Contractors who lay concrete floors need the surface floated while it is still too soft for long foot traffic. The work is done by hand behind heavy machines, at night, by crews that are hard to find. They want a battery-driven tracked robot that trowels fresh concrete with a powered disc, steered by radio or following lanes by itself. It must not leave its own track marks behind. It reaches the slab through site doors and hoists, by ramp or by crane. It works in wet cement slurry and is hosed down every day.

This is a middle-priced machine: buyers weigh it against a ride-on trowel and its driver. The maker is a small sheet-metal and machine-building shop. It has no money for press tools for large panels, and can pay for one small mould at most.

| Need | Target or limit |
|---|---|
| Yearly volume | 100 |
| Lane finished in one run | at least 2 m wide |
| Size when moved | 2.4 m long, 1.0 m wide, 1.0 m high at most |
| Mass | 320 kg at most |
| Mean ground pressure of the tracks | 15 kPa at most |
| Travel speed | at least 0.4 m/s |
| Disc | 90 Nm continuous, at least 120 rpm |
| Supply | 48 V battery, 4 h at a mean 1,400 W |
| Ramp, tool off the floor | 6 degrees |
| Standing firm, tool off the floor | 10 degree slope |
| Person stepping on the disc's cover | 800 N, no lasting bend |
| Crane lift | by the machine's own lifting points |
| Protection | IP55 |
| Stopping | all motion stops at a stop button or on loss of radio |

The designer's answer:

## What the slab and the doorway ask for

The lane is twice as wide as the doorway, and that conflict sets the layout. The disc must also come last, so that it wipes out the track marks.

I specify 270 kg. My estimate by groups adds up to 290 kg, so I use 290 kg, or 2,845 N, for loads. The head with its disc is 52 kg, plus 5 kg of clinging paste: 559 N raised.

With friction of 0.4 under the pan:
- Disc drag: 2/3 x 0.4 x 510 N x 0.405 m = 55 Nm.
- Dragging the head sideways: 0.4 x 510 N x 1.07 m = 218 Nm.

## A 2 m lane from a 0.9 m machine

| Choice | Option | Outcome |
|---|---|---|
| Lane | One fixed 880 disc | Three runs for 2 m, with turns on soft concrete |
| | Two 1 m discs side by side | 2 m wide, against a limit of 1.0 m |
| | **One 880 disc on a swinging arm** | Disc centre 1,070 from the axis, pan flat to radius 400: asin(600/1,070) = 34 degrees each way |
| Lift | Plain hinged arm | A 10 mm change in height over the 520 mm from pivot to disc centre tilts the pan 1.1 degrees, 17 mm across its rim |
| | **Fork with one level link** | The head stays upright |
| Swing bearing | Post down into the hull | Runs into the battery, which lies under the axis |
| | **Slewing ring on the deck** | 376 across, open inside for the pinion |
| Cables | Slip ring | Not needed for 180 degrees of swing |
| | **Conduit arch on to the swing axis** | The cables only twist |

The cabinet leads and the disc trails. The 48 kg battery lies as far forward as it goes, against the head's weight. Head frame and guard are aluminium for the same reason.

## Tracks that carry their own pull

Each track is 200 wide and 615 long on the ground. Four pairs of road wheels straddle the track's guide horns. The sprocket sits 168 up, so the track's tail rises and the pan can pass beneath it.

The motor gives 2.4 Nm x 50 x 0.88 = 105.6 Nm at the sprocket. A turn on the spot needs about 0.6 x 2,845 x 0.615/4 = 262 Nm. Over the 0.67 m gauge that is 392 N a track, or 33 Nm. A 6 degree ramp adds 12 Nm.

The sprocket shaft runs in its own housing with two 6205 bearings, so track tension stays out of the gearbox. A 6 mm doubler backs the 3 mm hull wall there. An M12 screw sets the idler, 25 back to fit the track and 8 forward for stretch.

## Swinging the head

An 18-tooth pinion runs inside the ring's 90 teeth, out of the slurry. With the 100:1 gearbox the ratio is 500, which gives 1.27 x 500 x 0.8 = 508 Nm against 218 needed, at 36 degrees a second. Two dowels, reamed through both plates together, hold the centre distance. Limit switches stand at 96 degrees and rubber buffers at 100.

## Lifting it level and letting it float

The head pivot lies 260 behind the lift pivot and 235 below it. A turn of 28.5 degrees therefore raises the pan 152 and moves it 81 outward, away from the tracks. With both pivots at one height, the same lift on the same 350 arm would draw it 35 inward.

At the top the load is 559 N x 0.341 m = 191 Nm, plus the fork. The 4 kN actuator has a lever of at least 78 mm there: 312 Nm. Its screw is self-locking.

A 24 mm slot in the levers lets the head ride a little over 60 mm on the slab while the actuator stands still. The head's weight then presses the pan, not the actuator.

## Driving the disc

The servo and 20:1 gearbox give 4.8 x 20 x 0.94 = 90 Nm at 150 rpm. Two 30207 taper bearings take the disc's loads, so the gearbox sees torque only. Four rubber mounts, 36 Nm a degree together, let the pan settle flat. The pan locks on with two bolts.

## Pieces at 100 machines a year

| Pieces | Material | Process and what it asks |
|---|---|---|
| Hull, turret frame | S235, 3 to 12 mm | Laser, fold, weld; ring seats milled after welding |
| Cabinet, hoods | 5052, 1.5 to 3 mm | Laser and fold; 0.5 room at each side where pieces overlap, taken up on the cabinet by shims and sleeves |
| Head frame, guard | 5052 and 6061 | Laser, fold, roll, saw, weld; head pivots reamed before the tub closes them in |
| Fork | 6061 | Laser, saw, weld, then ream the bush seats |
| Track frames | S235, 5 mm | Laser; bolted on tube spacers |
| Road and idler wheels, 20 a machine | PA6-GF30 | Moulded: 2,000 a year pay for the one mould; 1 degree draft, cored ribs |
| Sprockets, housings | 6061 | Turned; sprocket teeth milled and hard anodised |
| Sprocket shafts, disc spindle, hub | C45 | Turned, keyed |
| Pinion | 42CrMo4 | Hobbed, teeth induction hardened |
| Pan | DC01, 2.5 mm | Spun |
| Blades | Spring steel, 2 mm | Laser and fold |

Tracks, ring, motors, gearboxes, actuator, battery, drives, sensors and bearings are bought.

## Power, cables and stopping

The battery holds 48 x 120 = 5,760 Wh. Two servo drives sit in the cabinet for the tracks and two in the turret for swing and disc, all on one CAN bus. The 42 mm conduit carries supply, CAN, stop and actuator cables to a swivelling gland in the turret roof.

A two-channel relay opens the lift's supply at once and the drives brake. After 1.5 s it drops the contactor and triggers the drives' safe torque off.

## Building and servicing it

Weld and coat the frames. Fit track drives, housings and track frames, then the tracks from the side. Slide in the battery; add hatch, ring, cabinet and turret. Fit the fork, hang the finished head on one shaft and the link pin, pull the cables and close the hoods. Both hood roofs unscrew to reach the swing and disc drives. The battery leaves through the front door.

## Check against the brief

| Target | Verdict |
|---|---|
| 100 a year | Met in method: one small mould, no press tools for panels |
| 2 m lane | Met: 34 of 90 degrees each way |
| Size | Met: 2,147 long with the head raised, 890 wide, about 875 high |
| Mass | Not shown: 270 kg specified, 290 kg by groups, only 9% under 320 on an estimate; to be weighed, and 20 kg saved or the specification raised |
| Ground pressure | Met: 2,845 N / 0.246 m² = 11.6 kPa mean |
| Travel | Met: 60 rpm x 11 x 47.5 mm = 0.52 m/s against 0.4 |
| Steering | By radio: to be tested. Following lanes: open, as the GNSS receiver loses its satellites under a roof; indoor positioning must be added |
| Disc | Speed met: 150 rpm against 120. Torque not shown: 90.2 Nm against 90 hangs on an assumed efficiency; the makers must guarantee it, or a 25:1 gearbox go in: 113 Nm at 120 rpm |
| 4 h | Not shown: 5,760 / 1,400 = 4.1 h, with no reserve for an ageing battery; it needs a larger one, or 5,600 Wh guaranteed for life |
| Ramp | Met: atan(152/1,233) = 7 degrees |
| Slope | To be tested; estimated to tip at 17 degrees with paste |
| 800 N step | To be tested; a 30 x 30 x 2 hoop stiffens the guard, estimated bend 3 mm; the stress at its softened welds is to be worked out first |
| Crane lift | To be tested, on a spreader bar and with the arm straight: each lifting bracket on the hull bears about 1,240 N, and 1,860 N in a snatch of 1.5. A folding handle on a 4 mm angle would fall short: the angle would see 1,860 x 45 / 418 = 200 MPa, close to the steel's yield of 235. So each bracket is a flat 6 mm plate with a 14 mm eye for a shackle, pulled in its own plane: 1,860 / (22 x 6) = 14 MPa beside the eye. Its four M6 screws take 465 N each, 23 MPa in shear, and their weld nuts' pilots, which reach 0.7 into the 3 mm hull wall, press it with 465 / (8 x 0.7) = 83 MPa |
| IP55, stopping | To be tested |
| Middle price | Not costed; parts and hours must be priced before release |

Open until changed or agreed by the buyer, whose answer isn't in yet:
- With the head raised, weight crowds on to the rear wheels. Local pressure there may reach about 50 kPa, so the head should be lifted off soft concrete only briefly. That the disc closes all track marks must be tried on fresh concrete; if they stay, the tracks must grow longer.
- The pan passes the tracks with an estimated 15 mm, to be checked on the first machine.
- The track brakes have no hand release, so a dead machine must be craned off. If its arm stands aside, the swing drive must first come out so that the arm can be pushed straight, and go back in to hold it there. Track and swing motors with a hand release are needed.
- The blades lie flat and have no pitch control.

design.py (build123d, millimetres) builds the pieces and their assembly, and ends with product, the parts list, where each made piece names the folder of its shop programs. Its other words: bodies: what moves as one, the first standing still; joins: how the copies of a body hold; joints: a tree, each at 0 in the pose drawn; loops: pins that close a linkage; couples: gears, screws, belts and cables; rolls: how it runs on the floor; cables: drawn only; order: each copy with the way it comes from, and how far; show: about six seconds of the product at work; along: threaded on before the wire is fixed; yearly: how many are made in a year; spec: the ratings, loads, sizes and flows of such a product; drives: what moves each axis; tools: tool points with their payload; tolerances: datums, sizes and fits that matter, by piece. Part 1 of 5:

FILE: design.py
"""Tracked swing-arm concrete troweling robot.

Origin on the floor under the swing axis, +x toward the cabinet, which leads. Pieces of the arm are
drawn with the arm straight back along -x; ARM swings them to where they stand.
"""
from functools import cache
from math import acos, asin, atan2, cos, degrees, hypot, pi, radians, sin, tan

from build123d import *


SIDES = (-1, 1)  # right, left
X, Y, Z = Vector(1, 0, 0), Vector(0, 1, 0), Vector(0, 0, 1)
BASE = (Align.CENTER, Align.CENTER, Align.MIN)
TOP = (Align.CENTER, Align.CENTER, Align.MAX)
PITCH = {3: 0.5, 4: 0.7, 5: 0.8, 6: 1, 8: 1.25, 10: 1.5, 12: 1.75}  # ISO metric coarse
CLEAR = {3: 3.4, 4: 4.5, 5: 5.5, 6: 6.6, 8: 9, 10: 11, 12: 13.5}  # ISO 273 medium
CLINCH = {3: (4.2, 6.3, 1.5), 4: (5.4, 7.9, 2), 5: (6.4, 8.7, 2), 6: (8.7, 11, 4)}  # shank, body and height of self-clinching nuts
WELD_NUT = {5: (7, 10, 4), 6: (8, 11, 5)}  # pilot, flats and height, DIN 929
COUNTERSINK = 6.8  # ISO 10642 M3
SHAFT_FIT, BORE_FIT, BUSH_FIT = 0.012, 0.02, 0.04  # interference of the bearing seats, k5 and N7, and of the bushes, s7
SKIN = 1.5  # hoods
PANEL = 2  # cabinet, lid, roofs and covers
# The cut edges of panels, guard and pan are brushed to a break of 0.3 before coating, and are drawn square
NEST = 0.5  # room on each side where one folded piece goes over another, for powder and bending
SKIRT_SHIM = (35, 30, 9)  # width, height and slot: pushed up into that room once cabinet and step cover are on
SLEEVE, SLEEVE_PLAY = {4: (4.3, 6), 6: (6.4, 8)}, 0.3  # in stiff flanges the screws come tight on sleeves that bridge it
FOAM, SEAL_GAP = 3, 2  # gaskets, and what they are squeezed to

# Running gear
TRACK_Y, TRACK_W = 335, 200
CARCASS, TREAD, TREAD_PITCH, TREAD_GROOVE = 8, 4, 20, 4
TRACK_PITCH, TRACK_LUGS, CORD = 47.5, 48, CARCASS / 2  # the track keeps its pitch at the cords, which lie so far from its inner face
LUG_ROOT, LUG_FLANK, LUG_ROUND = 22, 20, 4  # length at the root, lean of the flanks and radius at the tip
BAR_H, HORN_H, HORN_Y = 7, 16, (28, 39)  # each lug is a low drive bar between two guide horns
GUIDE_PLAY = 3  # on each side of a horn
LANE_Y = HORN_Y[1] + GUIDE_PLAY  # from here outward the track is smooth inside, for wheels and rollers
WHEEL_R, WHEEL_W, WHEEL_PITCH, WHEEL_X0 = 68, 40, 205, -318
WHEEL_Z = WHEEL_R + CARCASS + TREAD
WHEEL_RIBS, WHEEL_RIB_W, WHEEL_RING_R, WHEEL_WALL = 7, 8.5, 30, 3.8
WHEEL_WEB, WHEEL_RIB_CORE, WHEEL_GUSSET_R = 3, 3, 42  # the broad ribs in front are cored out from the back, where thin ones run up the hub
WHEEL_HUB, WHEEL_HUB_R, WHEEL_CORE_R = 50, 13.5, 9.6
WHEEL_DRAFT, WHEEL_FILLET, WHEEL_CORNER, WHEEL_EDGE = 1, 1.8, 2, 1
ROAD_WHEELS = [(WHEEL_X0 + i * WHEEL_PITCH, WHEEL_Z) for i in range(4)]
IDLER = (420, 200)
AXLES = ROAD_WHEELS + [IDLER]
SPROCKET, SPROCKET_TEETH, SPROCKET_W, SPROCKET_CROWN = (-442, 168), 11, 130, 124  # outside that diameter the teeth stand out from its face
SPROCKET_R = SPROCKET_TEETH * TRACK_PITCH / (2 * pi) - CORD
GAP_DEPTH, GAP_R, GAP_FLANK, TOOTH_ROUND = 19, 9.5, 10, 2  # the gaps are wider than the path of a lug that swings in or out, and deep enough to shed slurry
SPROCKET_HUB, SPROCKET_CUP = (-10, 48), 100  # its hub's ends from the middle of the track, and the recess that goes over the housing
SPROCKET_GROOVE_D, SPROCKET_EDGE = 118, 1.5  # for the horns, and their lead-in
SPROCKET_HOLES = (72, 6)  # circle and count: they drain the inner recess, and take the fixture's screws
CARRIER, CARRIER_R, CARRIER_W = (130, 216), 45, 38  # a pair of rollers bears the top run, one each side of the lugs
CARRIER_SLEEVE, CARRIER_RACE = (18, 42), (22, 15)
CARRIER_Y = LANE_Y + CARRIER_W / 2
FRAME_T, FRAME_GAP, FRAME_R, FRAME_TOP, FRAME_STEP_X = 5, 32, 38, 128, 210
ARCH, ARCH_RAMP = 18, 20  # between the wheels the plates reach only so far past the axles, 43 clear of the drive bars
FRAME_HUMP, FRAME_JAW, CARRIER_POST = 33, 14, 14  # above the idler's axle, ahead of it and round the rollers' bolt
FRAME_HALF = FRAME_GAP / 2 + FRAME_T
WHEEL_RIM = (LANE_Y - FRAME_HALF, LANE_Y - FRAME_HALF + WHEEL_W)  # from the hub's inner end
WHEEL_PARTING = sum(WHEEL_RIM) / 2
BOSS_D, BOSS_SPIGOT = 62, 56
IDLER_TRAVEL = (25, 8)  # back to put the track on, forward to take up its stretch
IDLER_GAP = FRAME_GAP - 2 * FRAME_T  # between the idler plates
CROSS_X = [WHEEL_X0 + WHEEL_PITCH * k for k in (0.5, 2.5)]
CROSS_TUBE, CROSS_WALL, CROSS_END, CROSS_END_T, CROSS_BOLT_Z = 40, 4, (52, -25, 50), 12, (-4, 36)  # heights from the tube's middle
CROSS_END_Y = TRACK_Y - FRAME_HALF - CROSS_END_T
CROSS_BOLTS = [(x, WHEEL_Z + z) for x in CROSS_X for z in CROSS_BOLT_Z]
TIE = (WHEEL_X0 + 1.5 * WHEEL_PITCH, 107)
REAR_TIE = (WHEEL_X0 + 36, TIE[1])  # it joins the plates' free ends, so that both bear the rear wheels' side load in a turn
TENSION_X, TENSION_BLOCK, TENSION_BOLT, TENSION_SCREW = 320, (40, IDLER_GAP, 2 * FRAME_HUMP), 21, 120
SPANNER_WINDOW = (20, 66)  # at the tension nut
TIES = [TIE, REAR_TIE] + [(TENSION_X, IDLER[1] + e * TENSION_BOLT) for e in SIDES]

# Hull
HULL_Y, HULL_T, HULL_X, HULL_Z, HULL_FLANGE = 193, 3, 542, (100, 276), 25
TAIL_CHAMFER = 42
DOUBLER_T, DOUBLER_X, DOUBLER_Z = 6, (-536, -374), (109, 264)  # inside each wall, it spreads the track's pull on the sprocket housing
DECK_T, DECK_X0 = 8, -200  # it carries the arm's whole moment to the hull's sides
DECK_Z = HULL_Z[1] + DECK_T
HATCH_T = 3  # stiff enough to squeeze its gasket evenly from screw to screw
HATCH_Z = HULL_Z[1] + SEAL_GAP + HATCH_T
NOSE_T, NOSE_FOOT, DRAIN_X = 5, HULL_Z[0] - 15, -130
SILL = 30
SILL_X = (SILL / 2 - HULL_X, DECK_X0 - 4)
HATCH_X, HATCH_Y = (SILL_X[0], -400, -305, -210), (178, 60)  # its screws along the hull's flanges and across the sills
FLANGE_SCREWS = [(x, s * HATCH_Y[0]) for x in HATCH_X for s in SIDES]
SILL_SCREWS = [[(x, s * HATCH_Y[1]) for s in SIDES] for x in (HATCH_X[0], HATCH_X[-1])]
HATCH_SCREWS = FLANGE_SCREWS + SILL_SCREWS[0] + SILL_SCREWS[1]
SKIRT_Z, SKIRT_SCREW_Z = 240, 258
# The hull's two brackets and the side handles are the lifting points: slung from a spreader bar, each bracket bears 1240 N, and 1860 in a snatch. Lashing straps go round the cross tubes
BRACKET_X, BRACKET_L, BRACKET_SCREW = -296, 170, 63
BRACKET_T, BRACKET_FOOT, BRACKET_SCREW_Z = 6, 212, (SKIRT_SCREW_Z, 224)
EYE_Z, EYE_R, EYE_D = 304, 18, 14  # for a 1 t shackle, high enough to clear the hatch and its screws
BRACKET_SCREWS = [(BRACKET_X + e * BRACKET_SCREW, z) for z in BRACKET_SCREW_Z for e in SIDES]
STEP_X, STEP_Z, STEP_SCREWS, STEP_TOP_SCREW = (130, 195), 333, (160, 250), (212, 309)
STEP_LUG_W, STEP_LUG_T = 24, 6
BATTERY_X, BATTERY, BATTERY_GRIP = 230, (600, 300, 168), (35, 140, 70)  # as far forward as it goes, against the head's weight
BATTERY_SCREWS = [(BATTERY_X + e * 250, s * 120) for e in SIDES for s in SIDES]
BATTERY_POSTS = [(470, -70), (470, 70), (440, 0)]  # plus, minus, charging

# Gearmotors: frame, pilot, bolt circle, bolt, shaft, length with brake and encoder
SERVO_400 = (60, 50, 70, 5, 14, 150)
SERVO_750 = (80, 70, 90, 6, 19, 175)
SERVO_1500 = (110, 95, 130, 8, 19, 200)
SERVO_FLANGE, SERVO_SHAFT = 10, 35
GEARBOX, GEARBOX_H, GEARBOX_INPUT, GEARBOX_PCD, GEARBOX_RECESS, GEARBOX_SLEEVE = 110, 100, 135, 100, 70, (8, 102)
PLANET_PCD, PLANET_PILOT, PLANET_H = 130, 110, 167
TRACK_RATIO, SWING_RATIO, DISC_RATIO = 50, 100, 20

# Sprocket shaft, measured outward from the hull's side
HOUSING_L = TRACK_Y - FRAME_GAP / 2 - HULL_Y
HOUSING_PILOT, HOUSING_FLANGE, HOUSING_SEATS = HULL_T + DOUBLER_T + 4, 12, (17, 102)
SPROCKET_SEAT, SPROCKET_END = (TRACK_Y - HULL_Y + z for z in SPROCKET_HUB)
SHAFT_KEYS = ((-50, 50), ((SPROCKET_SEAT + SPROCKET_END) / 2 - 0.5, 50))  # middle and length, DIN 6885 8 x 7

# Cabinet
CABINET_IN = HULL_Y + NEST  # inside the cabinet and the step cover
CABINET_X, CABINET_Y, CABINET_TOP = (277, HULL_X + SEAL_GAP + PANEL), CABINET_IN + PANEL, 670
LID_Y = CABINET_Y + NEST + PANEL  # outside the lid and the door
SEAL_FRAME, SEAL_FRAME_T, SEAL_FRAME_TOP = 15, 3, CABINET_TOP - PANEL - SEAL_GAP  # the faces that the gaskets lie on
CABINET_SCREWS = (310, 498)
DOOR_FLANGE, DOOR_FOOT, DOOR_SCREW_X = 18, NOSE_FOOT, 534
STRAP_W, STRAP_Z = 11, (544, 587)
DOOR_SCREWS = [(DOOR_SCREW_X, z) for z in (370, *STRAP_Z)]
SEAL_Y, SEAL_SPACER = HULL_Y - SEAL_FRAME / 2, 8  # the screws that squeeze the gaskets, each down to a spacer
NOSE_SCREWS = [(s * y, z) for s in SIDES for y, z in ((58, NOSE_FOOT + 8), (170, NOSE_FOOT + 8), (SEAL_Y, 200))]  # y, z
FRAME_SCREWS = [(s * y, z) for s in SIDES for y, z in ((SEAL_Y, 335), (SEAL_Y, 490), (110, SEAL_FRAME_TOP - 11))]  # y, z
TOP_SCREWS = [(x, y) for x in (287, 518) for y in (-100, 0, 100)]  # countersunk in the lid
LID_SKIRT, LID_SCREWS = 98, [(x, 650) for x in (293, 515)]
SIDE_HANDLE = (441, 352)
SIDE_HANDLE_HOLES = [(e * 48, s * 14) for e in SIDES for s in SIDES]
LAMP, LAMP_Y, LAMP_Z, LAMP_SCREW = (150, 64, 27), 157, 420, 55
CONDUIT_X, CONDUIT_D, CONDUIT_BORE, CONDUIT_PITCH = 343, 42, 32, 8
CONDUIT_CABLES = {13: (0, -7), 6: (6, 7), 7: (-6, 7), 5: (11.5, -1)}  # diameter and place in the bore
DOMES = [(325, s * 148) for s in SIDES]
ROCKERS = [(303, -92), (440, -128)]
ANTENNA, WHIP = (508, -128), 115
FRONT_SENSORS = [(s * 115, 330) for s in SIDES]  # y, z in the door
ISOLATOR, CHARGE_SOCKET, STOP_BUTTON = (480, 440), (420, 520), (490, 535)  # x, z on the left wall
PLATE_X, PLATE_T, PLATE_Y, PLATE_Z = CABINET_X[0] + 12, 5, 175, (310, 645)
PLATE_SCREWS = [(s * 95, z) for s in SIDES for z in (322, 633)]
DRIVE = (150, 40, 100)
DRIVES_AT = [(s * 145, 410) for s in SIDES]
UNITS = {  # length, width, height, y, z on the electronics plate
    "Fuse holder": (80, 35, 35, -60, 350), "Contactor": (70, 50, 65, 58, 358), "Bus block": (150, 45, 30, 0, 430),
    "Converter": (100, 60, 35, 45, 510), "Safety relay": (50, 45, 80, 128, 585), "Radio receiver": (60, 45, 25, 35, 600),
    "Navigation unit": (70, 35, 25, -65, 603), "Control fuse": (40, 20, 30, -50, 388)}
BOARD, BOARD_AT, BOARD_STANDOFF, PLUG_H = (140, 76, 1.6), (-98, 541), 12, 8
BOARD_HOLES = [(x, s * 33) for x in (-65, 0, 65) for s in SIDES]
# Plugs with the same number of poles are coded, so that each goes into its own header only
BOARD_PLUGS = {"lamps": (-46, -30), "swing": (-19, -30), "drives": (19, -30), "actuator": (46, -30),
               "panel": (-46, 30), "radio": (-19, 30), "safety": (19, 30), "supply": (46, 30), "front": (-62, 0)}
SWITCH_CABLE_Z = DECK_Z + 17

# Swing
SWING = -19
ARM = Location((0, 0, 0), (0, 0, SWING))
MODULE, RING_TEETH, PINION_TEETH, PINION_W, BACKLASH = 3, 90, 18, 26, 0.3
PINION_X = MODULE * (RING_TEETH - PINION_TEETH) / 2
DRUM_D, DRUM_T, DRUM_H, SEAT_T = 326, 4, 26, 12
PILOT, PILOT_PLAY = 2, 0.1  # both rings sit so deep in seats that are milled after welding
RING_Z = DECK_Z + DRUM_H + SEAT_T - PILOT
RING_D, RING_RACE, RING_H, RING_STEP, RING_PCD, RING_BOLTS = 376, 326, 30, 6, (300, 354), 12
PINION_Z = RING_Z + 4
DOG_R, DOG_Z, DOG_T, DOG_SCREWS = (172, 191, 231), (299, 315), 20, (201, 221)  # toe, shank and heel of the stop dog
STOP_ANGLE, STOP_T, BUFFER, BUFFER_R, BUFFER_Z = 80, 12, (30, 20), 209, 310  # the dog meets a buffer at 100 degrees of swing
SWITCH_R, SWITCH_ANGLES, SWITCH_SCREWS = 179, (180, 84, -84), (14, 24)  # middle, and 96 degrees each way
SWITCHES = [Rot(0, 0, a) * Location((SWITCH_R, 0, DECK_Z), (0, 0, turn)) for a, turn in zip(SWITCH_ANGLES, (90, -90, 90))]
SWING_PLATE, SWING_PLATE_T, PINION_OPENING = (GEARBOX, 170), 10, 90
SWING_PLATE_SCREWS = [(x, s * 72) for x in (-42, -6, 30) for s in SIDES]
SWING_DOWELS, PILOT_BORE = [(12, s * 72) for s in SIDES], 60
GEAR_NIPPLE, RACE_NIPPLE_ANGLE = polar(MODULE * RING_TEETH / 2, 145), 160  # over the teeth, and in the outer ring under the tail

# Turret
TURRET_Z, BASE_T, FRAME_PLATE = RING_Z + RING_STEP + RING_H - PILOT, 10, 6
FLOOR_Z = TURRET_Z + BASE_T
SWING_Z = FLOOR_Z + SWING_PLATE_T
TURRET_X, TURRET_Y, TURRET_ROOF_Y, TURRET_EAVES, TURRET_TOP = (-450, 140, 178), 155, 103, 550, 615
TABLE_R, TABLE_Z, TABLE_RIM, TAIL_Y = 272, 375, 38, 112
WEB_Y, WEB_T, WEB_NOSE = 100, 5, 140
FEET_X, FOOT, FOOT_SCREW = (-149, 97), (36, 20, 20), (10, 11)
FEET = [(x, s * (TURRET_Y - SKIN - FOOT[1] / 2)) for s in SIDES for x in FEET_X]
TURRET_ROOF_SCREWS = (-400, -140, 110)  # the roofs come off to reach the drives
ROOF_LAP, ROOF_SCREW = 30, 18
END_PLATE_T, END_PLATE_Z = 10, 525
BOX, BOX_Z, BOX_GLAND_X, BOX_HOLE_Y, BOX_BAND_X = (90, 80, 64), 564, -528, 8, -490
BOX_SCREWS = [(s * 30, BOX_Z + e * 20) for s in SIDES for e in SIDES]
POST, POST_Y, POST_Z, POST_SCREWS, POST_STEP = 40, 120, (300, 503), (385, 485), 10
POST_X = TURRET_X[0] - POST / 2
LEAD_HOLE = (-68, 450)  # y, z in the bulkhead
TURRET_DRIVES = [(-335, s * 68) for s in SIDES]  # disc, swing

# Lift
PIVOT_X, PIVOT_Z, PIVOT_BOLT = -550, 445, 18
FITTED_HOLE = 8.1  # the pivot plates hang on the shanks of their bolts
HEAD_PIVOT = (-810, 210)  # the arms are cranked down inside the hood, so the head moves out as it rises and the pan clears the tracks
LINK = (HEAD_PIVOT[0] - PIVOT_X, HEAD_PIVOT[1] - PIVOT_Z)
CHEEK_Y = POST_Y + POST / 2
ARM_Y, ARM_T, ARM_H, FORK_TUBE, BRACE_X, BRACE_D = 137, 20, 50, 40, -780, 20
LEVEL = (-25, 62)  # the level link's offset from the fork
LEVER, CLEVIS, LUG_T, PIN_D = 100, 22, 6, 12
GRIP = CLEVIS + 2 * LUG_T
FLOAT = 24  # slot in the levers: the head floats through 60 mm on the slab while the actuator stands
ACTUATOR_FOOT, ACTUATOR_EYE = (-235, 419), (PIVOT_X, PIVOT_Z - LEVER)
ACTUATOR_L = hypot(ACTUATOR_EYE[0] - ACTUATOR_FOOT[0], ACTUATOR_EYE[1] - ACTUATOR_FOOT[1])
BRIDGE, BRIDGE_WALL = 40, 4  # the square tubes that take the level link's pull, on the bulkhead and in the head
TURRET_BRIDGE, HEAD_BRIDGE = (TURRET_X[0] - BRIDGE / 2, 498), (-885, 240)
BRIDGE_PLUG_T = 4
TURRET_BRIDGE_Y = POST_Y - POST / 2 - BRIDGE_PLUG_T - 1
TILT_X, TILT_SCREW = -632, 16
SENSOR_PLATE = ((-662, 432, 2), (-654, 456, 3), (-572, 447, 3), (-573, 397, 6), (-603, 366, 4))

# Head: frame and guard are aluminium, so that the robot stands firm with it raised
DISC_X = -1070
HEAD_X, HEAD_Y, HEAD_ROOF_Y, HEAD_EAVES, HEAD_TOP = (-1270, -678), 165, 93, 542, 625
HEAD_RAKE, HEAD_RAKE_Z = 19.5, 308  # the sloping back and its foot
TUB_T, TUB_Z, TUB_FRONT, HEAD_CHIN_Z = 3, (160, 315), (-797, -722), 397
HOOD_Y = HEAD_Y - SKIN  # inside the hood, and between the guard's rails
TUB_Y = HOOD_Y - NEST
HEAD_POSTS = [(x, 475) for x in (-930, -727)]
HEAD_ROOF_SCREWS = (-1130, -925, -720)
HEAD_STOP, KEEPER_SCREW = (-1130, 440), 40  # the second stop button and the shaft's keeper, on the left side
CLAMP_Y, CLAMP_H, CLAMP_PLATE, CLAMP_SCREW = -85, 33, 3, 13  # DIN 3015 size 2, on the bridge
SHELF_Z, SHELF_R, SHELF_NECK = 453, 42, 44
SHELF_FLANGE, SHELF_SCREW = 26, (17, 12)
SENSOR_X, SENSOR_D, SENSOR_H, SENSOR_NOSE = -1274, 30, 44, (14, 31, 35)  # the nose's diameter, reach and depth under the shelf
SENSOR_SCREWS = [polar(SHELF_R - 5, a) for a in (90, 150, 210, 270)]
SENSOR_ARM, SENSOR_BOSS, SENSOR_THREAD = (5, 3), 7, 8  # the arms of its mount, and their tapped bosses
FLOOR_PLATE_L, FLOOR_PLATE_T, FLOOR_PLATE_Z = 220, 10, TUB_Z[0] + TUB_T
MOUNTS = [(e * 72, s * 72) for e in SIDES for s in SIDES]
MOUNT_D, MOUNT_H, MOUNT_COLLAR, MOUNT_BORE, MOUNT_WASHER_T = 36, 24, 26, 16, 3  # each rubber is squeezed from 27
MOUNT_FOOT = FLOOR_PLATE_Z - MOUNT_H
DRIVE_PLATE_Z, DRIVE_PLATE_T = FLOOR_PLATE_Z + FLOOR_PLATE_T + MOUNT_H, 10
PLANET_Z = DRIVE_PLATE_Z + DRIVE_PLATE_T
TAPER_W, CONE_W, SPINDLE_SEATS, SPINDLE_TOP = 18.25, 17, (70, 134), DRIVE_PLATE_Z - 1  # ISO 355 30207, their outer faces
END_FLOAT, SHIM = 0.05, 1  # each pair is measured in its housing on a slip-fit mandrel, and shimmed to 0.03 to 0.1 of float; the pack is 0.8 to 2 thick
SPIDER_Z, SPIDER_T, SPIDER_R, SPIDER_PCD, BLADES = 22, 8, 398, 85, 4
BLADE_X, BLADE_W, BLADE_T, BLADE_SCREWS = (120, 350), 140, 2, (160, 300)
SPIDER_TIP = 20
PAN_R, PAN_T, PAN_FLAT, PAN_LIP = 440, 2.5, 410, 35
PAN_LUG_R, PAN_LUG_L, PAN_LUG_T, DISC_TURN = 381, 32, 3, 19
ROTOR = Location((DISC_X, 0, 0), (0, 0, 0))
GUARD_R, GUARD_Z, GUARD_T, GUARD_RIM, GUARD_CUT = 445, 105, 3, 18, 322
GUARD_WINDOW_R, GUARD_WINDOWS = (265, 375), ((53, 75), (100, 147))
RIB_T, RIB_H, CROSS_RIB_X, LONG_RIB = 6, 36, (62, 240), ((237, 205), (-425, 108))  # under the guard; the line of the long ribs
HOOP_R, HOOP, HOOP_WALL, HOOP_START = 405, 30, 2, 42  # a rolled square tube under the guard's outer band bears a step of 800 N
RAIL_X, RAIL_L, RAIL_TOP, RAIL_T, RAIL_SCREWS, RAIL_SCREW_Z = -990, 280, 190, 6, (-110, 0, 110), 178

CONDUIT_PATH = [(0, 0, TURRET_TOP + 8), (0, 0, TURRET_TOP + 50), (12, 5, 713), (49, 25, 756), (119, 62, 796), (197, 105, 834), (272, 128, 853),
                (332, 118, 851), (369, 82, 828), (366, 33, 788), (CONDUIT_X, 0, CABINET_TOP + 50), (CONDUIT_X, 0, CABINET_TOP + 8)]


# Features that many pieces share

def aim(point, way, across=None):
    """A place at point whose z axis looks along way."""
    return Location(Plane(origin=point, x_dir=across, z_dir=way))


def polar(r, angle):
    return r * cos(radians(angle)), r * sin(radians(angle))


def bolt_circle(d, count=4, start=45):
    return [polar(d / 2, start + 360 * k / count) for k in range(count)]


def side_plane(y):
    """Sketch x and z at that y; it extrudes toward -y."""
    return Plane.XZ.offset(-y)


def rounded(*points):
    """A face through (x, y) corners; a third number rounds that corner."""
    spots, stops = [Vector(*p[:2]) for p in points], []
    for i, p in enumerate(points):
        here = spots[i]
        if len(p) < 3:
            stops.append([here])
            continue
        a, b = (spots[i - 1] - here).normalized(), (spots[(i + 1) % len(spots)] - here).normalized()
        half = acos(a.dot(b)) / 2
        stops.append([here + a * (p[2] / tan(half)), here + (a + b).normalized() * (p[2] / sin(half) - p[2]), here + b * (p[2] / tan(half))])
    edges = []
    for stop, following in zip(stops, stops[1:] + stops[:1]):
        if len(stop) == 3:
            edges.append(Edge.make_three_point_arc(*stop))
        if (following[0] - stop[-1]).length > 1e-6:
            edges.append(Edge.make_line(stop[-1], following[0]))
    face = Face(Wire(edges))
    return face if face.normal_at().Z > 0 else -face


def mirrored(*points):
    """The corners on +x, completed by their mirror images."""
    return [*points, *[(-p[0], *p[1:]) for p in points[::-1]]]


def sector(r0, r1, a0, a1):
    """A face between two radii and two angles."""
    inner, outer = ([Vector(*polar(r, a)) for a in (a0, (a0 + a1) / 2, a1)] for r in (r0, r1))
    return Face(Wire([Edge.make_three_point_arc(*outer), Edge.make_line(outer[2], inner[2]),
                      Edge.make_three_point_arc(*inner[::-1]), Edge.make_line(inner[0], outer[0])]))


def fold(plane, line, t, spans, r=None):
    """Adds folded sheet. line is its section in plane, with the metal on its left; r is the inside radius.
    Each leg has a span (from, to) along the plane's normal, or rows (distance along the leg, from, to)."""
    r, spots = r or t, [Vector(*p) for p in line]
    ways = [(b - a).normalized() for a, b in zip(spots, spots[1:])]
    turns = [0] + [atan2(a.cross(b).Z, a.dot(b)) for a, b in zip(ways, ways[1:])] + [0]
    setback = [(r + t * (turn > 0)) * tan(abs(turn) / 2) for turn in turns]
    solids, last = [], None
    for i, (way, span) in enumerate(zip(ways, spans)):
        length, left = (spots[i + 1] - spots[i]).length, Z.cross(way)
        rows = span if isinstance(span, list) else [(0, *span), (length, *span)]

        def row_at(s):
            a, b = next(((a, b) for a, b in zip(rows, rows[1:]) if s <= b[0]), rows[-2:])
            return tuple(p + (q - p) * (s - a[0]) / (b[0] - a[0]) for p, q in zip(a, b))

        s0, s1 = setback[i], length - setback[i + 1]
        rows = [row_at(s0), *[row for row in rows if s0 + 0.01 < row[0] < s1 - 0.01], row_at(s1)]
        rim = [spots[i] + way * s + Z * a for s, a, _ in rows] + [spots[i] + way * s + Z * b for s, _, b in rows[::-1]]
        solids.append(Solid.extrude(Face(Wire.make_polygon(rim)), left * t))
        if last:
            a, b, edge = max(last[1], rows[0][1]), min(last[2], rows[0][2]), spots[i] + way * s0
            cut = Face(Wire.make_polygon([edge + Z * a, edge + Z * b, edge + left * t + Z * b, edge + left * t + Z * a]))
            centre = edge + left * (r + t if turns[i] > 0 else -r)
            solids.append(Solid.revolve(cut, degrees(abs(turns[i])), Axis(centre, Z * (-1 if turns[i] > 0 else 1))))
        last = rows[-1]
    add([plane.location * solid for solid in solids])


def drill(mouths, way, d, depth):
    with Locations(*[aim(mouth, way) for mouth in mouths]):
        Cylinder(d / 2, depth, align=BASE, mode=Mode.SUBTRACT)


def drill_sides(spots, y, d, depth):
    """Holes at (x, z), inward from both faces at -y and +y."""
    for s in SIDES:
        drill([(x, s * y, z) for x, z in spots], Y * -s, d, depth)


def tap(mouths, way, d, depth):
    """Blind tapped holes; the tap drill goes three pitches deeper."""
    drill(mouths, way, d, depth)
    drill(mouths, way, round(d - PITCH[d], 1), depth + 3 * PITCH[d])


def circles(spots, d):
    """Holes in the open sketch."""
    with Locations(*spots):
        Circle(d / 2, mode=Mode.SUBTRACT)


def lathe(outside, inside=None, mode=Mode.ADD):
    """Adds a body of revolution about z from rising (diameter, z) points."""
    inside = inside or [(0, outside[0][1]), (0, outside[-1][1])]
    revolve(Plane.XZ * rounded(*[(d / 2, z) for d, z in outside + inside[::-1]]), Axis.Z, mode=mode)


def steps(*rows, edge=0.5):
    """Points for lathe from (diameter, from, to) lengths; edge chamfers both ends, outward in a bore if negative."""
    points = [p for d, a, b in rows for p in ((d, a), (d, b))]
    for k in range(1, len(points) - 1, 2):  # a relief next to a bearing seat runs up to it in a taper
        (d, z), (following, _) = points[k:k + 2]
        if abs(following - d) < 0.5:
            points[k:k + 2] = [(d, z - (d < following)), (following, z + (following < d))]
    (d0, z0), (d1, z1) = points[0], points[-1]
    return [(d0 - 2 * edge, z0), (d0, z0 + abs(edge)), *points[1:-1], (d1, z1 - abs(edge)), (d1 - 2 * edge, z1)] if edge else points


def ring_groove(radii, z):
    """The seat of a slewing ring; its outer wall is the pilot."""
    with BuildSketch(Plane.XY.offset(z)) as groove:
        Circle(radii[1])
        Circle(radii[0], mode=Mode.SUBTRACT)
    extrude(groove.sketch, PILOT, mode=Mode.SUBTRACT)


def keyway(d, w, z0, z1):
    """DIN 6885 keyway in a hub, toward +x."""
    with Locations((0, 0, z0)):
        Box(d / 2 + 3.3, w, z1 - z0, align=(Align.MIN, Align.CENTER, Align.MIN), mode=Mode.SUBTRACT)


def keyseat(floor, w, middle, length):
    """DIN 6885 keyseat in a shaft, toward +x."""
    extrude(Plane((floor, 0, middle), Z, X) * rounded(*mirrored((length / 2, -w / 2, w / 2), (length / 2, w / 2, w / 2))), 10, mode=Mode.SUBTRACT)


def roof_slope(y, roof_y, eaves, top):
    """Length and angle of a roof's sloping face."""
    return hypot(y - roof_y, top - eaves), atan2(top - eaves, y - roof_y)


TURRET_ROOF = (TURRET_Y, TURRET_ROOF_Y, TURRET_EAVES, TURRET_TOP)
HEAD_ROOF = (HEAD_Y, HEAD_ROOF_Y, HEAD_EAVES, HEAD_TOP)


def roof_screws(roof, xs, s, under=0):
    """Places on a roof's slope on side s, or so far under it."""
    slope = roof_slope(*roof)[1]
    up, out = Vector(0, -s * cos(slope), sin(slope)), Vector(0, s * sin(slope), cos(slope))
    return [Vector(x, s * roof[0], roof[2]) + up * ROOF_SCREW - out * under for x in xs], out


def roof_places(roof, xs, under=0, way=1):
    return [aim(mouth, out * way, X) for s in SIDES for mouths, out in [roof_screws(roof, xs, s, under)] for mouth in mouths]


def hood_wall(roof, foot):
    """Section of a hood's left wall, with the lap that its roof lies on."""
    slope = roof_slope(*roof)[1]
    knee = roof[2] - PANEL / cos(slope)
    return [(roof[0], foot), (roof[0], knee), (roof[0] - ROOF_LAP * cos(slope), knee + ROOF_LAP * sin(slope))]


def head_back(z):
    """x of the head's sloping back at a height."""
    return HEAD_X[0] + (z - HEAD_RAKE_Z) * tan(radians(HEAD_RAKE))


BACK_UP = Vector(sin(radians(HEAD_RAKE)), 0, cos(radians(HEAD_RAKE)))
BACK_OUT = BACK_UP.cross(Y)
SHELF_SCREWS = [Vector(head_back(SHELF_Z), s * SHELF_SCREW[1], SHELF_Z) + BACK_UP * SHELF_SCREW[0] for s in SIDES]
SENSOR_CABLE = Vector(head_back(SHELF_Z - 18), 0, SHELF_Z - 18)


# Hull

@cache
def make_hull_tub():
    (z0, z1), x0, x1 = HULL_Z, -HULL_X, HULL_X - NOSE_T
    knee = z1 - z0 - HULL_T - TAIL_CHAMFER
    wall = [(0, x0, x1), (knee - 2, x0, x1), (knee + 1.5, x0 + 1.5, x1), (knee + TAIL_CHAMFER, x0 + TAIL_CHAMFER, x1)]
    with BuildPart() as tub:
        fold(Plane.YZ, mirrored((-HULL_Y + HULL_FLANGE, z1), (-HULL_Y, z1), (-HULL_Y, z0)), HULL_T,
             [(x0, x1), wall, (x0 + TAIL_CHAMFER, x1), [(z1 - z0 - s, a, b) for s, a, b in wall[::-1]], (x0, x1)])
        drill_sides([SPROCKET], HULL_Y, GEARBOX_RECESS + 0.3, HULL_T)
        drill_sides([(SPROCKET[0] + x, SPROCKET[1] + z) for x, z in bolt_circle(GEARBOX_PCD)], HULL_Y, CLEAR[8], HULL_T)
        drill_sides([(x, SKIRT_SCREW_Z) for x in CABINET_SCREWS + STEP_SCREWS] + BRACKET_SCREWS, HULL_Y, WELD_NUT[6][0], HULL_T)
        drill([(x, y, z1) for x, y in FLANGE_SCREWS], -Z, WELD_NUT[5][0], HULL_T)
        drill([(x, y, z0) for x, y in BATTERY_SCREWS], Z, CLEAR[8], HULL_T)
        drill([(DRAIN_X, 0, z0)], Z, 16.5, HULL_T)
    return tub.part


@cache
def make_wall_doubler():
    (x0, x1), (z0, z1) = DOUBLER_X, DOUBLER_Z
    with BuildPart() as doubler:
        with BuildSketch(side_plane(0)):
            add(rounded((x0 + TAIL_CHAMFER, z0, 8), (x1, z0, 8), (x1, z1, 8), (x0, z1, 8), (x0, z0 + TAIL_CHAMFER, 8)))
            circles([SPROCKET], GEARBOX_RECESS + 0.3)
            circles([(SPROCKET[0] + x, SPROCKET[1] + z) for x, z in bolt_circle(GEARBOX_PCD)], CLEAR[8])
        extrude(amount=DOUBLER_T / 2, both=True)
    return doubler.part


@cache
def make_nose_frame():  # the door's gasket lies on it
    sill, post = HULL_Z[0] + HULL_T, HULL_Y - HULL_FLANGE
    with BuildPart() as frame:
        with BuildSketch(Plane.YZ.offset(HULL_X)):
            add(rounded(*mirrored((HULL_Y, NOSE_FOOT, 2), (HULL_Y, HULL_Z[1]), (post, HULL_Z[1]), (post, sill, 4))))
            circles(NOSE_SCREWS, 4)
        extrude(amount=-NOSE_T)
    return frame.part


@cache
def make_tail_plate():
    z = HULL_Z[0] + HULL_T
    with BuildPart() as plate:
        fold(Plane.XZ, [(TAIL_CHAMFER - HULL_X, z), (-HULL_X, z + TAIL_CHAMFER), (-HULL_X, HULL_Z[1])], HULL_T, [(-HULL_Y, HULL_Y)] * 2)
    return plate.part


def hatch_sill(k):
    with BuildPart() as sill:
        with BuildSketch():
            Rectangle(SILL, 2 * (HULL_Y - HULL_FLANGE))
            circles([(x - SILL_X[k], y) for x, y in SILL_SCREWS[k]], WELD_NUT[5][0])
        extrude(amount=-HULL_T)
    return sill.part


@cache
def make_rear_sill():
    return hatch_sill(0)


@cache
def make_front_sill():
    return hatch_sill(1)


@cache
def make_deck():
    with BuildPart() as deck:
        with BuildSketch(Plane.XY.offset(HULL_Z[1])):
            with Locations((DECK_X0, 0)):
                Rectangle(CABINET_X[0] + 8 - DECK_X0, 2 * HULL_Y - 2, align=(Align.MIN, Align.CENTER))
            circles([tuple((place * Pos(x, 0)).position)[:2] for place in SWITCHES for x in SWITCH_SCREWS], 3)
        extrude(amount=DECK_T)
    return deck.part


@cache
def make_drum():
    with BuildPart() as drum:
        lathe(steps((DRUM_D, 0, DRUM_H), edge=0), steps((DRUM_D - 2 * DRUM_T, 0, DRUM_H), edge=0))
    return drum.part


STOP_FACE = DOG_T / 2 + BUFFER[1]


@cache
def make_stop_bracket():  # its notch passes the switch leads
    root, top = DRUM_D / 2 * cos(asin(2 * STOP_FACE / DRUM_D)), DECK_Z + DRUM_H
    with BuildPart() as bracket:
        with BuildSketch(side_plane(0)):
            add(rounded((root, DECK_Z + 9), (186, DECK_Z + 9, 3), (186, DECK_Z), (200, DECK_Z), (DOG_R[2], BUFFER_Z - 15, 10), (DOG_R[2], BUFFER_Z + 16, 10),
                        (192, BUFFER_Z + 16, 5), (178, top - 1, 5), (root, top - 1)))
            circles([(BUFFER_R, BUFFER_Z)], 8)
        extrude(amount=STOP_T / 2, both=True)
    return bracket.part


SEAT_R, SEAT_TABS = (130, RING_RACE / 2), bolt_circle(240)  # the milled face, and the tabs that centre the seat for welding and milling


def ring_seat_blank():
    with BuildPart() as blank:
        with BuildSketch():
            Circle(DRUM_D / 2 + 6)
            Circle(RING_PCD[0] / 2 - 12, mode=Mode.SUBTRACT)
            with PolarLocations(RING_PCD[0] / 2 - 20, 4, 45):
                RectangleRounded(40, 22, 8)
            circles(SEAT_TABS, CLEAR[6])
            circles(bolt_circle(RING_PCD[0], RING_BOLTS, 0), 8)
        extrude(amount=SEAT_T)
    return blank.part


@cache
def make_ring_seat():
    with BuildPart() as seat:
        add(ring_seat_blank())
        ring_groove(SEAT_R, SEAT_T - PILOT)
    return seat.part


@cache
def make_cross_tube():
    with BuildPart() as tube:
        with BuildSketch(side_plane(0)):
            RectangleRounded(CROSS_TUBE, CROSS_TUBE, 1.5 * CROSS_WALL)
            RectangleRounded(CROSS_TUBE - 2 * CROSS_WALL, CROSS_TUBE - 2 * CROSS_WALL, CROSS_WALL / 2, mode=Mode.SUBTRACT)
        extrude(amount=CROSS_END_Y, both=True)
        drill([(0, 0, -CROSS_TUBE / 2)], Z, CLEAR[6], CROSS_WALL)  # vent
    return tube.part


@cache
def make_cross_end():
    width, low, high = CROSS_END
    with BuildPart() as end:
        with BuildSketch():
            add(rounded((low, -width / 2, 8), (high, -width / 2, 12), (high, width / 2, 12), (low, width / 2, 8)))
            circles([(z, 0) for z in CROSS_BOLT_Z], 10)
        extrude(amount=CROSS_END_T)
    return end.part


def hatch_outline(frame):
    x0 = -HULL_X - HULL_T
    with BuildSketch() as sketch:
        with Locations(((x0 + DECK_X0 - 1) / 2, 0)):
            RectangleRounded(DECK_X0 - 1 - x0, 2 * HULL_Y - 2, 4)
        if frame:
            with Locations((sum(SILL_X) / 2, 0)):
                RectangleRounded(SILL_X[1] - SILL_X[0] - SILL, 2 * (HULL_Y - HULL_FLANGE), 4, mode=Mode.SUBTRACT)
        circles(HATCH_SCREWS, 10.2 if frame else CLEAR[5])
    return sketch.sketch


@cache
def make_hatch():
    with BuildPart() as hatch:
        extrude(hatch_outline(False), HATCH_T)
    return hatch.part


@cache
def make_hatch_gasket():
    with BuildPart() as gasket:
        extrude(hatch_outline(True), FOAM)
    return gasket.part


@cache
def make_lifting_bracket():  # flat, so that the crane pulls in its plane
    half = BRACKET_L / 2
    with BuildPart() as bracket:
        with BuildSketch(side_plane(0)):
            add(rounded(*mirrored((half, BRACKET_FOOT, 8), (half, EYE_Z - 34, 10), (EYE_R, EYE_Z - 24, 12), (EYE_R, EYE_Z + EYE_R, EYE_R))))
            circles([(0, EYE_Z)], EYE_D)
            circles([(x - BRACKET_X, z) for x, z in BRACKET_SCREWS], CLEAR[6])
        extrude(amount=BRACKET_T / 2, both=True)
    return bracket.part


@cache
def make_step_cover():
    x1, height = CABINET_X[0] - 0.5, STEP_Z - SKIRT_Z
    cheek = [(0, STEP_X[0], x1), (DECK_Z - SKIRT_Z, STEP_X[0], x1), (height - 2 * PANEL, STEP_X[1], x1), (height, STEP_X[1], x1)]
    with BuildPart() as cover:
        fold(Plane.YZ, mirrored((CABINET_Y, SKIRT_Z), (CABINET_Y, STEP_Z)), PANEL, [cheek, (STEP_X[1], x1), [(height - s, a, b) for s, a, b in cheek[::-1]]])
        drill_sides([(x, SKIRT_SCREW_Z) for x in STEP_SCREWS], CABINET_Y, CLEAR[6], PANEL)
        drill_sides([STEP_TOP_SCREW], CABINET_Y, SLEEVE[6][1] + SLEEVE_PLAY, PANEL)
    return cover.part


@cache
def make_step_lug():  # on the deck, tapped for the step cover's upper screw
    half = STEP_LUG_W / 2
    with BuildPart() as lug:
        with BuildSketch():
            add(rounded((DECK_Z - STEP_TOP_SCREW[1], -half), (half, -half, 10), (half, half, 10), (DECK_Z - STEP_TOP_SCREW[1], half)))
            circles([(0, 0)], 6)
        extrude(amount=-STEP_LUG_T)
    return lug.part


# Running gear

def under_axle(axle, before, after):
    """Three corners of the frame's lower edge: from the arch that comes at one angle, round a boss, to the arch that leaves at another."""
    reach = (FRAME_R - ARCH * cos(radians(ARCH_RAMP))) / sin(radians(ARCH_RAMP))
    tip = Vector(axle) + polar(FRAME_R / cos(radians((after - before) / 2 + ARCH_RAMP)), (before + after) / 2 - 90)
    feet = [Vector(axle) + polar(e * reach, angle) + polar(ARCH, angle - 90) for e, angle in zip(SIDES, (before, after))]
    return [(corner.X, corner.Y, FRAME_R) for corner in (feet[0], tip, feet[1])]


def frame_outline(window):
    (x0, z), (x1, _), (xi, zi), (xc, zc) = ROAD_WHEELS[0], ROAD_WHEELS[-1], IDLER, CARRIER
    climb = degrees(atan2(zi - z, xi - x1))
    rear, second, third, front, idler = (under_axle(axle, *ways) for axle, ways in zip(AXLES, ((ARCH_RAMP - 90, 0), (0, 0), (0, 0), (0, climb), (climb, climb))))
    jaw = idler[0][1] + (xi + FRAME_JAW - idler[0][0]) * tan(radians(climb - ARCH_RAMP))
    post = [(xc + 2 * CARRIER_POST, FRAME_TOP, 10), (xc + CARRIER_POST, zc + CARRIER_POST, 12), (xc - CARRIER_POST, zc + CARRIER_POST, 12), (xc - 2 * CARRIER_POST, FRAME_TOP, 10)]
    with BuildSketch() as sketch:
        add(rounded((x0 - FRAME_R, FRAME_TOP, 20), *rear[1:], *second, (TIE[0] - 25, 85, 10), (TIE[0] + 25, 85, 10), *third, *front, idler[0],
                    (xi + FRAME_JAW, jaw, 3), (xi + FRAME_JAW, zi + FRAME_R, 4), (xi - IDLER_TRAVEL[0], zi + FRAME_R), (TENSION_X + 25, zi + FRAME_HUMP),
                    (TENSION_X - 40, zi + FRAME_HUMP, 30), (FRAME_STEP_X, zi - 2, 20), (FRAME_STEP_X, FRAME_TOP, 10), *post))
        if window:
            with Locations((TENSION_X - (TENSION_BLOCK[0] + SPANNER_WINDOW[0]) / 2 + 1, zi - 12)):
                RectangleRounded(*SPANNER_WINDOW, 4, mode=Mode.SUBTRACT)
        with Locations((xi, zi)):
            SlotCenterToCenter(2 * IDLER_TRAVEL[0], BOSS_SPIGOT + 0.3, mode=Mode.SUBTRACT)
        circles(ROAD_WHEELS, BOSS_SPIGOT + 0.3)
        circles(CROSS_BOLTS + TIES, CLEAR[10])
        circles([CARRIER], 10.3)
    return side_plane(0) * sketch.sketch


@cache
def make_outer_frame_plate():
    with BuildPart() as plate:
        extrude(frame_outline(window=True), FRAME_T / 2, both=True)
    return plate.part


@cache
def make_inner_frame_plate():
    with BuildPart() as plate:
        extrude(frame_outline(window=False), FRAME_T / 2, both=True)
    return plate.part


def make_tube(d, wall, length):
    with BuildPart() as tube:
        with BuildSketch():
            Circle(d / 2)
            Circle(d / 2 - wall, mode=Mode.SUBTRACT)
        extrude(amount=length)
    return tube.part


FRAME_SPACER = (20, 4, FRAME_GAP)
CARRIER_SPACER = (*FRAME_SPACER[:2], CARRIER_Y - CARRIER_SLEEVE[1] / 2 - FRAME_HALF)
BEARING_SPACER = (32, 3, HOUSING_SEATS[1] - HOUSING_SEATS[0])
CONE_SPACER = (45, 4.5, SPINDLE_SEATS[1] - SPINDLE_SEATS[0] - 2 * CONE_W - SHIM)


@cache
def make_frame_spacer():
    return make_tube(*FRAME_SPACER)


@cache
def make_carrier_spacer():
    return make_tube(*CARRIER_SPACER)


@cache
def make_tension_block():
    with BuildPart() as block:
        Box(*TENSION_BLOCK)
        drill([(0, -IDLER_GAP / 2, e * TENSION_BOLT) for e in SIDES], Y, CLEAR[10], IDLER_GAP)
        drill([(-TENSION_BLOCK[0] / 2, 0, 0)], X, 12, TENSION_BLOCK[0])
    return block.part


@cache
def make_idler_plate():  # a pair holds the idler's boss square, and the tie bolts clamp them to the tension block
    (back, forward), x = IDLER_TRAVEL, TENSION_X - IDLER[0]
    with BuildPart() as plate:
        with BuildSketch(side_plane(0)):
            add(rounded((0, -FRAME_HUMP), (0, FRAME_HUMP), (x - TENSION_BLOCK[0] / 2, FRAME_HUMP, 6), (x - TENSION_BLOCK[0] / 2, -FRAME_HUMP, 6)))
            Circle(FRAME_R)
            circles([(0, 0)], BOSS_SPIGOT + 0.2)
            with Locations(*[(x + (back - forward) / 2, e * TENSION_BOLT) for e in SIDES]):
                SlotCenterToCenter(back + forward, CLEAR[10], mode=Mode.SUBTRACT)
        extrude(amount=FRAME_T / 2, both=True)
    return plate.part


BOSS_SHOULDER = FRAME_HALF - 14
BOSS_OUT, IDLER_BOSS_OUT = (steps((BOSS_SPIGOT, -FRAME_HALF, -gap / 2), (BOSS_D, -gap / 2, gap / 2), (BOSS_SPIGOT, gap / 2, FRAME_HALF)) for gap in (FRAME_GAP, IDLER_GAP))
BOSS_IN = steps((47 - BORE_FIT, -FRAME_HALF, -BOSS_SHOULDER), (41, -BOSS_SHOULDER, BOSS_SHOULDER), (47 - BORE_FIT, BOSS_SHOULDER, FRAME_HALF), edge=-0.5)  # 6204 seats


@cache
def make_wheel_boss():
    with BuildPart() as boss:
        lathe(BOSS_OUT, BOSS_IN)
    return boss.part


@cache
def make_idler_boss():
    with BuildPart() as boss:
        lathe(IDLER_BOSS_OUT, BOSS_IN)
    return boss.part


AXLE_HALF, AXLE_THREAD = FRAME_HALF + WHEEL_HUB - 0.2, 20  # the washer squeezes the hub by 0.2, then seats on steel
AXLE_OUT = steps((19.9, -AXLE_HALF, -FRAME_HALF), (20 + SHAFT_FIT, -FRAME_HALF, -BOSS_SHOULDER), (26, -BOSS_SHOULDER, BOSS_SHOULDER),
                 (20 + SHAFT_FIT, BOSS_SHOULDER, FRAME_HALF), (19.9, FRAME_HALF, AXLE_HALF))


@cache
def make_axle():
    with BuildPart() as axle:
        lathe(AXLE_OUT)
        for e in SIDES:
            tap([(0, 0, e * AXLE_HALF)], Z * -e, 8, AXLE_THREAD)
    return axle.part


def wheel_hollows(outline, floor, way, radius, turn=0):
    """Cuts a hollow for each rib, from that outline on its rounded floor out to the front (1) or the back (-1)."""
    with BuildPart(mode=Mode.PRIVATE) as hollow:
        extrude(Pos(0, 0, floor) * outline, WHEEL_RIM[1], Z * way, taper=-WHEEL_DRAFT)
        fillet(hollow.edges().group_by(Axis.Z)[0 if way > 0 else -1], radius)
    with PolarLocations(0, WHEEL_RIBS, turn):
        add(hollow.part, mode=Mode.SUBTRACT)

def wheel_pocket(inner, rib):
    """The room between two ribs of that width, from a radius out to the rim."""
    with BuildSketch(mode=Mode.PRIVATE) as pocket:
        add(sector(inner, WHEEL_R - WHEEL_WALL, 0, 360 / WHEEL_RIBS))
        with PolarLocations(0, WHEEL_RIBS):
            Rectangle(WHEEL_R, rib, align=(Align.MIN, Align.CENTER), mode=Mode.SUBTRACT)
        fillet(pocket.vertices(), WHEEL_CORNER)
    return pocket.sketch


@cache
def wheel_moulding():
    """The wheel as it leaves the mould, with draft from the middle of its web. The ribs at the back stand between those in front."""
    (z0, z1), mid, web = WHEEL_RIM, WHEEL_PARTING, WHEEL_PARTING + WHEEL_WEB / 2
    lean = lambda z: abs(z - mid) * tan(radians(WHEEL_DRAFT))
    hub, core, ring, crown = WHEEL_HUB_R, WHEEL_CORE_R, WHEEL_RING_R, z1 - WHEEL_WEB
    slot, ends = WHEEL_RIB_CORE / 2 - lean(crown), (ring + WHEEL_WALL - 1, WHEEL_R - WHEEL_WALL - WHEEL_FILLET - 0.5)
    with BuildPart() as wheel:
        with BuildSketch(Plane.XZ):
            add(rounded((core, mid), (core + lean(0) / 2, 0), (hub - 1, 0), (hub - 1 + lean(mid - 3), 3, WHEEL_FILLET), (WHEEL_GUSSET_R, z0, 10),
                        (WHEEL_R - lean(z0), z0, WHEEL_EDGE), (WHEEL_R, mid), (WHEEL_R - lean(z1), z1, WHEEL_EDGE), (ring + lean(z1), z1, WHEEL_EDGE),
                        (ring, web, WHEEL_FILLET), (hub, web, WHEEL_FILLET), (hub - lean(WHEEL_HUB), WHEEL_HUB), (core + lean(WHEEL_HUB) / 2, WHEEL_HUB)))
        revolve(axis=Axis.Z)
        wheel_hollows(wheel_pocket(ring + WHEEL_WALL, WHEEL_RIB_W), web, 1, WHEEL_FILLET)
        wheel_hollows(wheel_pocket(hub + 0.5, WHEEL_WEB), web - WHEEL_WEB, -1, WHEEL_FILLET, 180 / WHEEL_RIBS)
        wheel_hollows(rounded((ends[0], -slot, slot), (ends[1], -slot, slot), (ends[1], slot, slot), (ends[0], slot, slot)), crown, -1, WHEEL_EDGE)
    return wheel.part


@cache
def make_wheel():
    with BuildPart() as wheel:
        add(wheel_moulding())
        drill([(0, 0, 0)], Z, 20, WHEEL_HUB)
    return wheel.part


SPROCKET_GROOVES = [sorted(s * y for y in (HORN_Y[0] - GUIDE_PLAY, LANE_Y)) for s in SIDES]
SPROCKET_OUT = steps((2 * SPROCKET_R, -SPROCKET_W / 2, SPROCKET_W / 2), edge=SPROCKET_EDGE)
SPROCKET_IN = [(SPROCKET_CUP + 2, -SPROCKET_W / 2), (SPROCKET_CUP, 1 - SPROCKET_W / 2), (SPROCKET_CUP, SPROCKET_HUB[0]), *steps((25, *SPROCKET_HUB), edge=-0.5),
               (SPROCKET_CROWN, SPROCKET_HUB[1]), (SPROCKET_CROWN, SPROCKET_W / 2 - 1), (SPROCKET_CROWN + 2, SPROCKET_W / 2)]
GAP_CENTRE = SPROCKET_R - GAP_DEPTH + GAP_R


@cache
def make_sprocket():
    """A toothed drum in three rings: the middle one drives the bars, the horns run in the grooves, and the outer ones bear the track's lanes."""
    apex, reach = GAP_CENTRE - GAP_R / sin(radians(GAP_FLANK)), SPROCKET_R + GAP_R
    mouth = (reach - apex) * tan(radians(GAP_FLANK))
    with BuildPart() as sprocket:
        with BuildSketch() as teeth:
            Circle(SPROCKET_R)
            with PolarLocations(0, SPROCKET_TEETH):
                add(rounded((apex, 0, GAP_R), (reach, -mouth), (reach, mouth)), mode=Mode.SUBTRACT)
            fillet([tip for tip in teeth.vertices() if hypot(tip.X, tip.Y) > SPROCKET_R - 0.01], TOOTH_ROUND)
            circles(bolt_circle(*SPROCKET_HOLES, 0), CLEAR[6])
        extrude(amount=SPROCKET_W / 2, both=True)
        lathe(SPROCKET_OUT, SPROCKET_IN, Mode.INTERSECT)
        for a, b in SPROCKET_GROOVES:
            over = 2 * SPROCKET_EDGE
            lathe([(2 * SPROCKET_R + over, a - over), (2 * SPROCKET_R + over, b + over)],
                  [(2 * SPROCKET_R - over, a), (SPROCKET_GROOVE_D, a), (SPROCKET_GROOVE_D, b), (2 * SPROCKET_R - over, b)], Mode.SUBTRACT)
        keyway(25, 8, *SPROCKET_HUB)
    return sprocket.part


HOUSING_OUT = steps((GEARBOX_RECESS - 0.1, -HOUSING_PILOT, 0), (118, 0, HOUSING_FLANGE), (68, HOUSING_FLANGE, HOUSING_L))
HOUSING_IN = steps((52 - BORE_FIT, -HOUSING_PILOT, HOUSING_SEATS[0]), (45, *HOUSING_SEATS), (52 - BORE_FIT, HOUSING_SEATS[1], HOUSING_L), edge=-1)  # 6205 seats


@cache
def make_sprocket_housing():
    with BuildPart() as housing:
        lathe(HOUSING_OUT, HOUSING_IN)
        drill([(x, y, 0) for x, y in bolt_circle(GEARBOX_PCD)], Z, CLEAR[8], HOUSING_FLANGE)
    return housing.part


SHAFT_END, SHAFT_COLLAR, END_THREAD = SPROCKET_END - 0.5, (-9, HOUSING_SEATS[0] - 15), 22
SHAFT_OUT = steps((24.96, -90, SHAFT_COLLAR[0]), (32, *SHAFT_COLLAR), (25 + SHAFT_FIT, SHAFT_COLLAR[1], HOUSING_SEATS[1] + 15), (24.96, HOUSING_SEATS[1] + 15, SHAFT_END), edge=1)


@cache
def make_sprocket_shaft():
    with BuildPart() as shaft:
        lathe(SHAFT_OUT)
        tap([(0, 0, SHAFT_END)], -Z, 10, END_THREAD)
        for middle, length in SHAFT_KEYS:
            keyseat(8.5, 8, middle, length)
    return shaft.part


@cache
def make_bearing_spacer():
    return make_tube(*BEARING_SPACER)


SLEEVE_L = SPROCKET_SEAT - HOUSING_SEATS[1] - 15
SLEEVE_OUT, SLEEVE_IN = steps((32, 0, SLEEVE_L)), steps((25, 0, SLEEVE_L), edge=-0.5)


@cache
def make_seal_sleeve():
    with BuildPart() as sleeve:
        lathe(SLEEVE_OUT, SLEEVE_IN)
    return sleeve.part


END_WASHER_T, HUB_WASHER_T = 4, 5


@cache
def make_end_washer():
    return make_tube(36, (36 - CLEAR[10]) / 2, END_WASHER_T)


# Cabinet

PANEL_HOLE = 22.5  # IEC 60947-5-1


@cache
def make_cabinet():
    x0, top = CABINET_X[0], SEAL_FRAME_TOP
    with BuildPart() as cabinet:
        fold(Plane.XY, [(HULL_X, CABINET_Y), (x0, CABINET_Y), (x0, -CABINET_Y), (HULL_X, -CABINET_Y)], PANEL, [(SKIRT_Z, top), (DECK_Z + SEAL_GAP, top), (SKIRT_Z, top)])
        drill([(x, CABINET_Y, z) for x, z in (ISOLATOR, CHARGE_SOCKET, STOP_BUTTON)], -Y, PANEL_HOLE, PANEL)
        drill_sides([(x, SKIRT_SCREW_Z) for x in CABINET_SCREWS], CABINET_Y, CLEAR[6], PANEL)
        drill_sides(DOOR_SCREWS + LID_SCREWS, CABINET_Y, CLINCH[4][0], PANEL)
        drill_sides([(SIDE_HANDLE[0] + x, SIDE_HANDLE[1] + z) for x, z in SIDE_HANDLE_HOLES], CABINET_Y, CLINCH[5][0], PANEL)
        drill([(x0, y, z) for y, z in PLATE_SCREWS], X, 7.1, PANEL)
        drill([(x0, s * LAMP_Y, LAMP_Z + e * LAMP_SCREW) for s in SIDES for e in SIDES], X, CLINCH[4][0], PANEL)
        drill([(x0, s * LAMP_Y, LAMP_Z) for s in SIDES], X, 12, PANEL)
        drill([(x0, 0, SWITCH_CABLE_Z)], X, 16.5, PANEL)  # M16 gland
    return cabinet.part


def cut_frame(plane, outside, inside, t, screws, hole, corner=0.5):
    """A flat frame from the (from, to) along the plane's x and y of its outline and of its opening; it widens round its screws."""
    with BuildPart() as frame:
        with BuildSketch(plane):
            for ((x0, x1), (y0, y1)), r, mode in ((outside, corner, Mode.ADD), (inside, 4, Mode.SUBTRACT)):
                with Locations(((x0 + x1) / 2, (y0 + y1) / 2)):
                    RectangleRounded(x1 - x0, y1 - y0, r, mode=mode)
            with Locations(*screws):
                Circle(SEAL_FRAME / 2 - 0.5)
            circles(screws, hole)
        extrude(amount=t)
    return frame.part


ACROSS, OPENING = (-CABINET_IN, CABINET_IN), (SEAL_FRAME - HULL_Y, HULL_Y - SEAL_FRAME)
TOP_OPENING = ((CABINET_X[0] + SEAL_FRAME, 519), OPENING)
DOOR_OPENING_TOP = SEAL_FRAME_TOP - 20


@cache
def make_top_frame():
    return cut_frame(Plane.XY.offset(SEAL_FRAME_TOP), ((CABINET_X[0] + PANEL, HULL_X - SEAL_FRAME_T), ACROSS), TOP_OPENING, -SEAL_FRAME_T, TOP_SCREWS, CLINCH[3][0], PANEL)


@cache
def make_lid_gasket():
    return cut_frame(Plane.XY.offset(SEAL_FRAME_TOP), ((CABINET_X[0], CABINET_X[1] - DOOR_FLANGE - 1), ACROSS), TOP_OPENING, FOAM, TOP_SCREWS, SEAL_SPACER + 0.2)


@cache
def make_door_frame():  # it stands on the hull
    return cut_frame(Plane.YZ.offset(HULL_X), (ACROSS, (HULL_Z[1], SEAL_FRAME_TOP)), (OPENING, (HULL_Z[0], DOOR_OPENING_TOP)), -SEAL_FRAME_T, FRAME_SCREWS, CLINCH[4][0])


@cache
def make_door_gasket():
    return cut_frame(Plane.YZ.offset(HULL_X), (ACROSS, (DOOR_FOOT, CABINET_TOP - 2 * PANEL)), (OPENING, (HULL_Z[0] + HULL_T, DOOR_OPENING_TOP)), FOAM,
                     NOSE_SCREWS + FRAME_SCREWS, SEAL_SPACER + 0.2)


@cache
def make_foot_gasket():
    with BuildPart() as gasket:
        with Locations((CABINET_X[0] + PANEL / 2, 0, DECK_Z)):
            Box(14, 2 * CABINET_IN, FOAM, align=BASE)
    return gasket.part


@cache
def make_cabinet_lid():
    with BuildPart() as lid:
        fold(Plane.YZ, mirrored((LID_Y, CABINET_TOP - LID_SKIRT), (LID_Y, CABINET_TOP)), PANEL, [(CABINET_X[0] - 1, CABINET_X[1] - DOOR_FLANGE - 1)] * 3)
        drill_sides(LID_SCREWS, LID_Y, SLEEVE[4][1] + SLEEVE_PLAY, PANEL)
        drill([(CONDUIT_X, 0, CABINET_TOP)], -Z, 40.5, PANEL)  # M40 gland
        drill([(*at, CABINET_TOP) for at in DOMES + [ANTENNA]], -Z, 12.5, PANEL)
        with Locations(*[Location((*at, CABINET_TOP), (0, 0, 90)) for at in ROCKERS]):
            Box(19.2, 12.9, PANEL, align=TOP, mode=Mode.SUBTRACT)
        with Locations(*[(*at, CABINET_TOP) for at in TOP_SCREWS]):
            CounterSinkHole(CLEAR[3] / 2, COUNTERSINK / 2, 2 * PANEL, 90)
    return lid.part
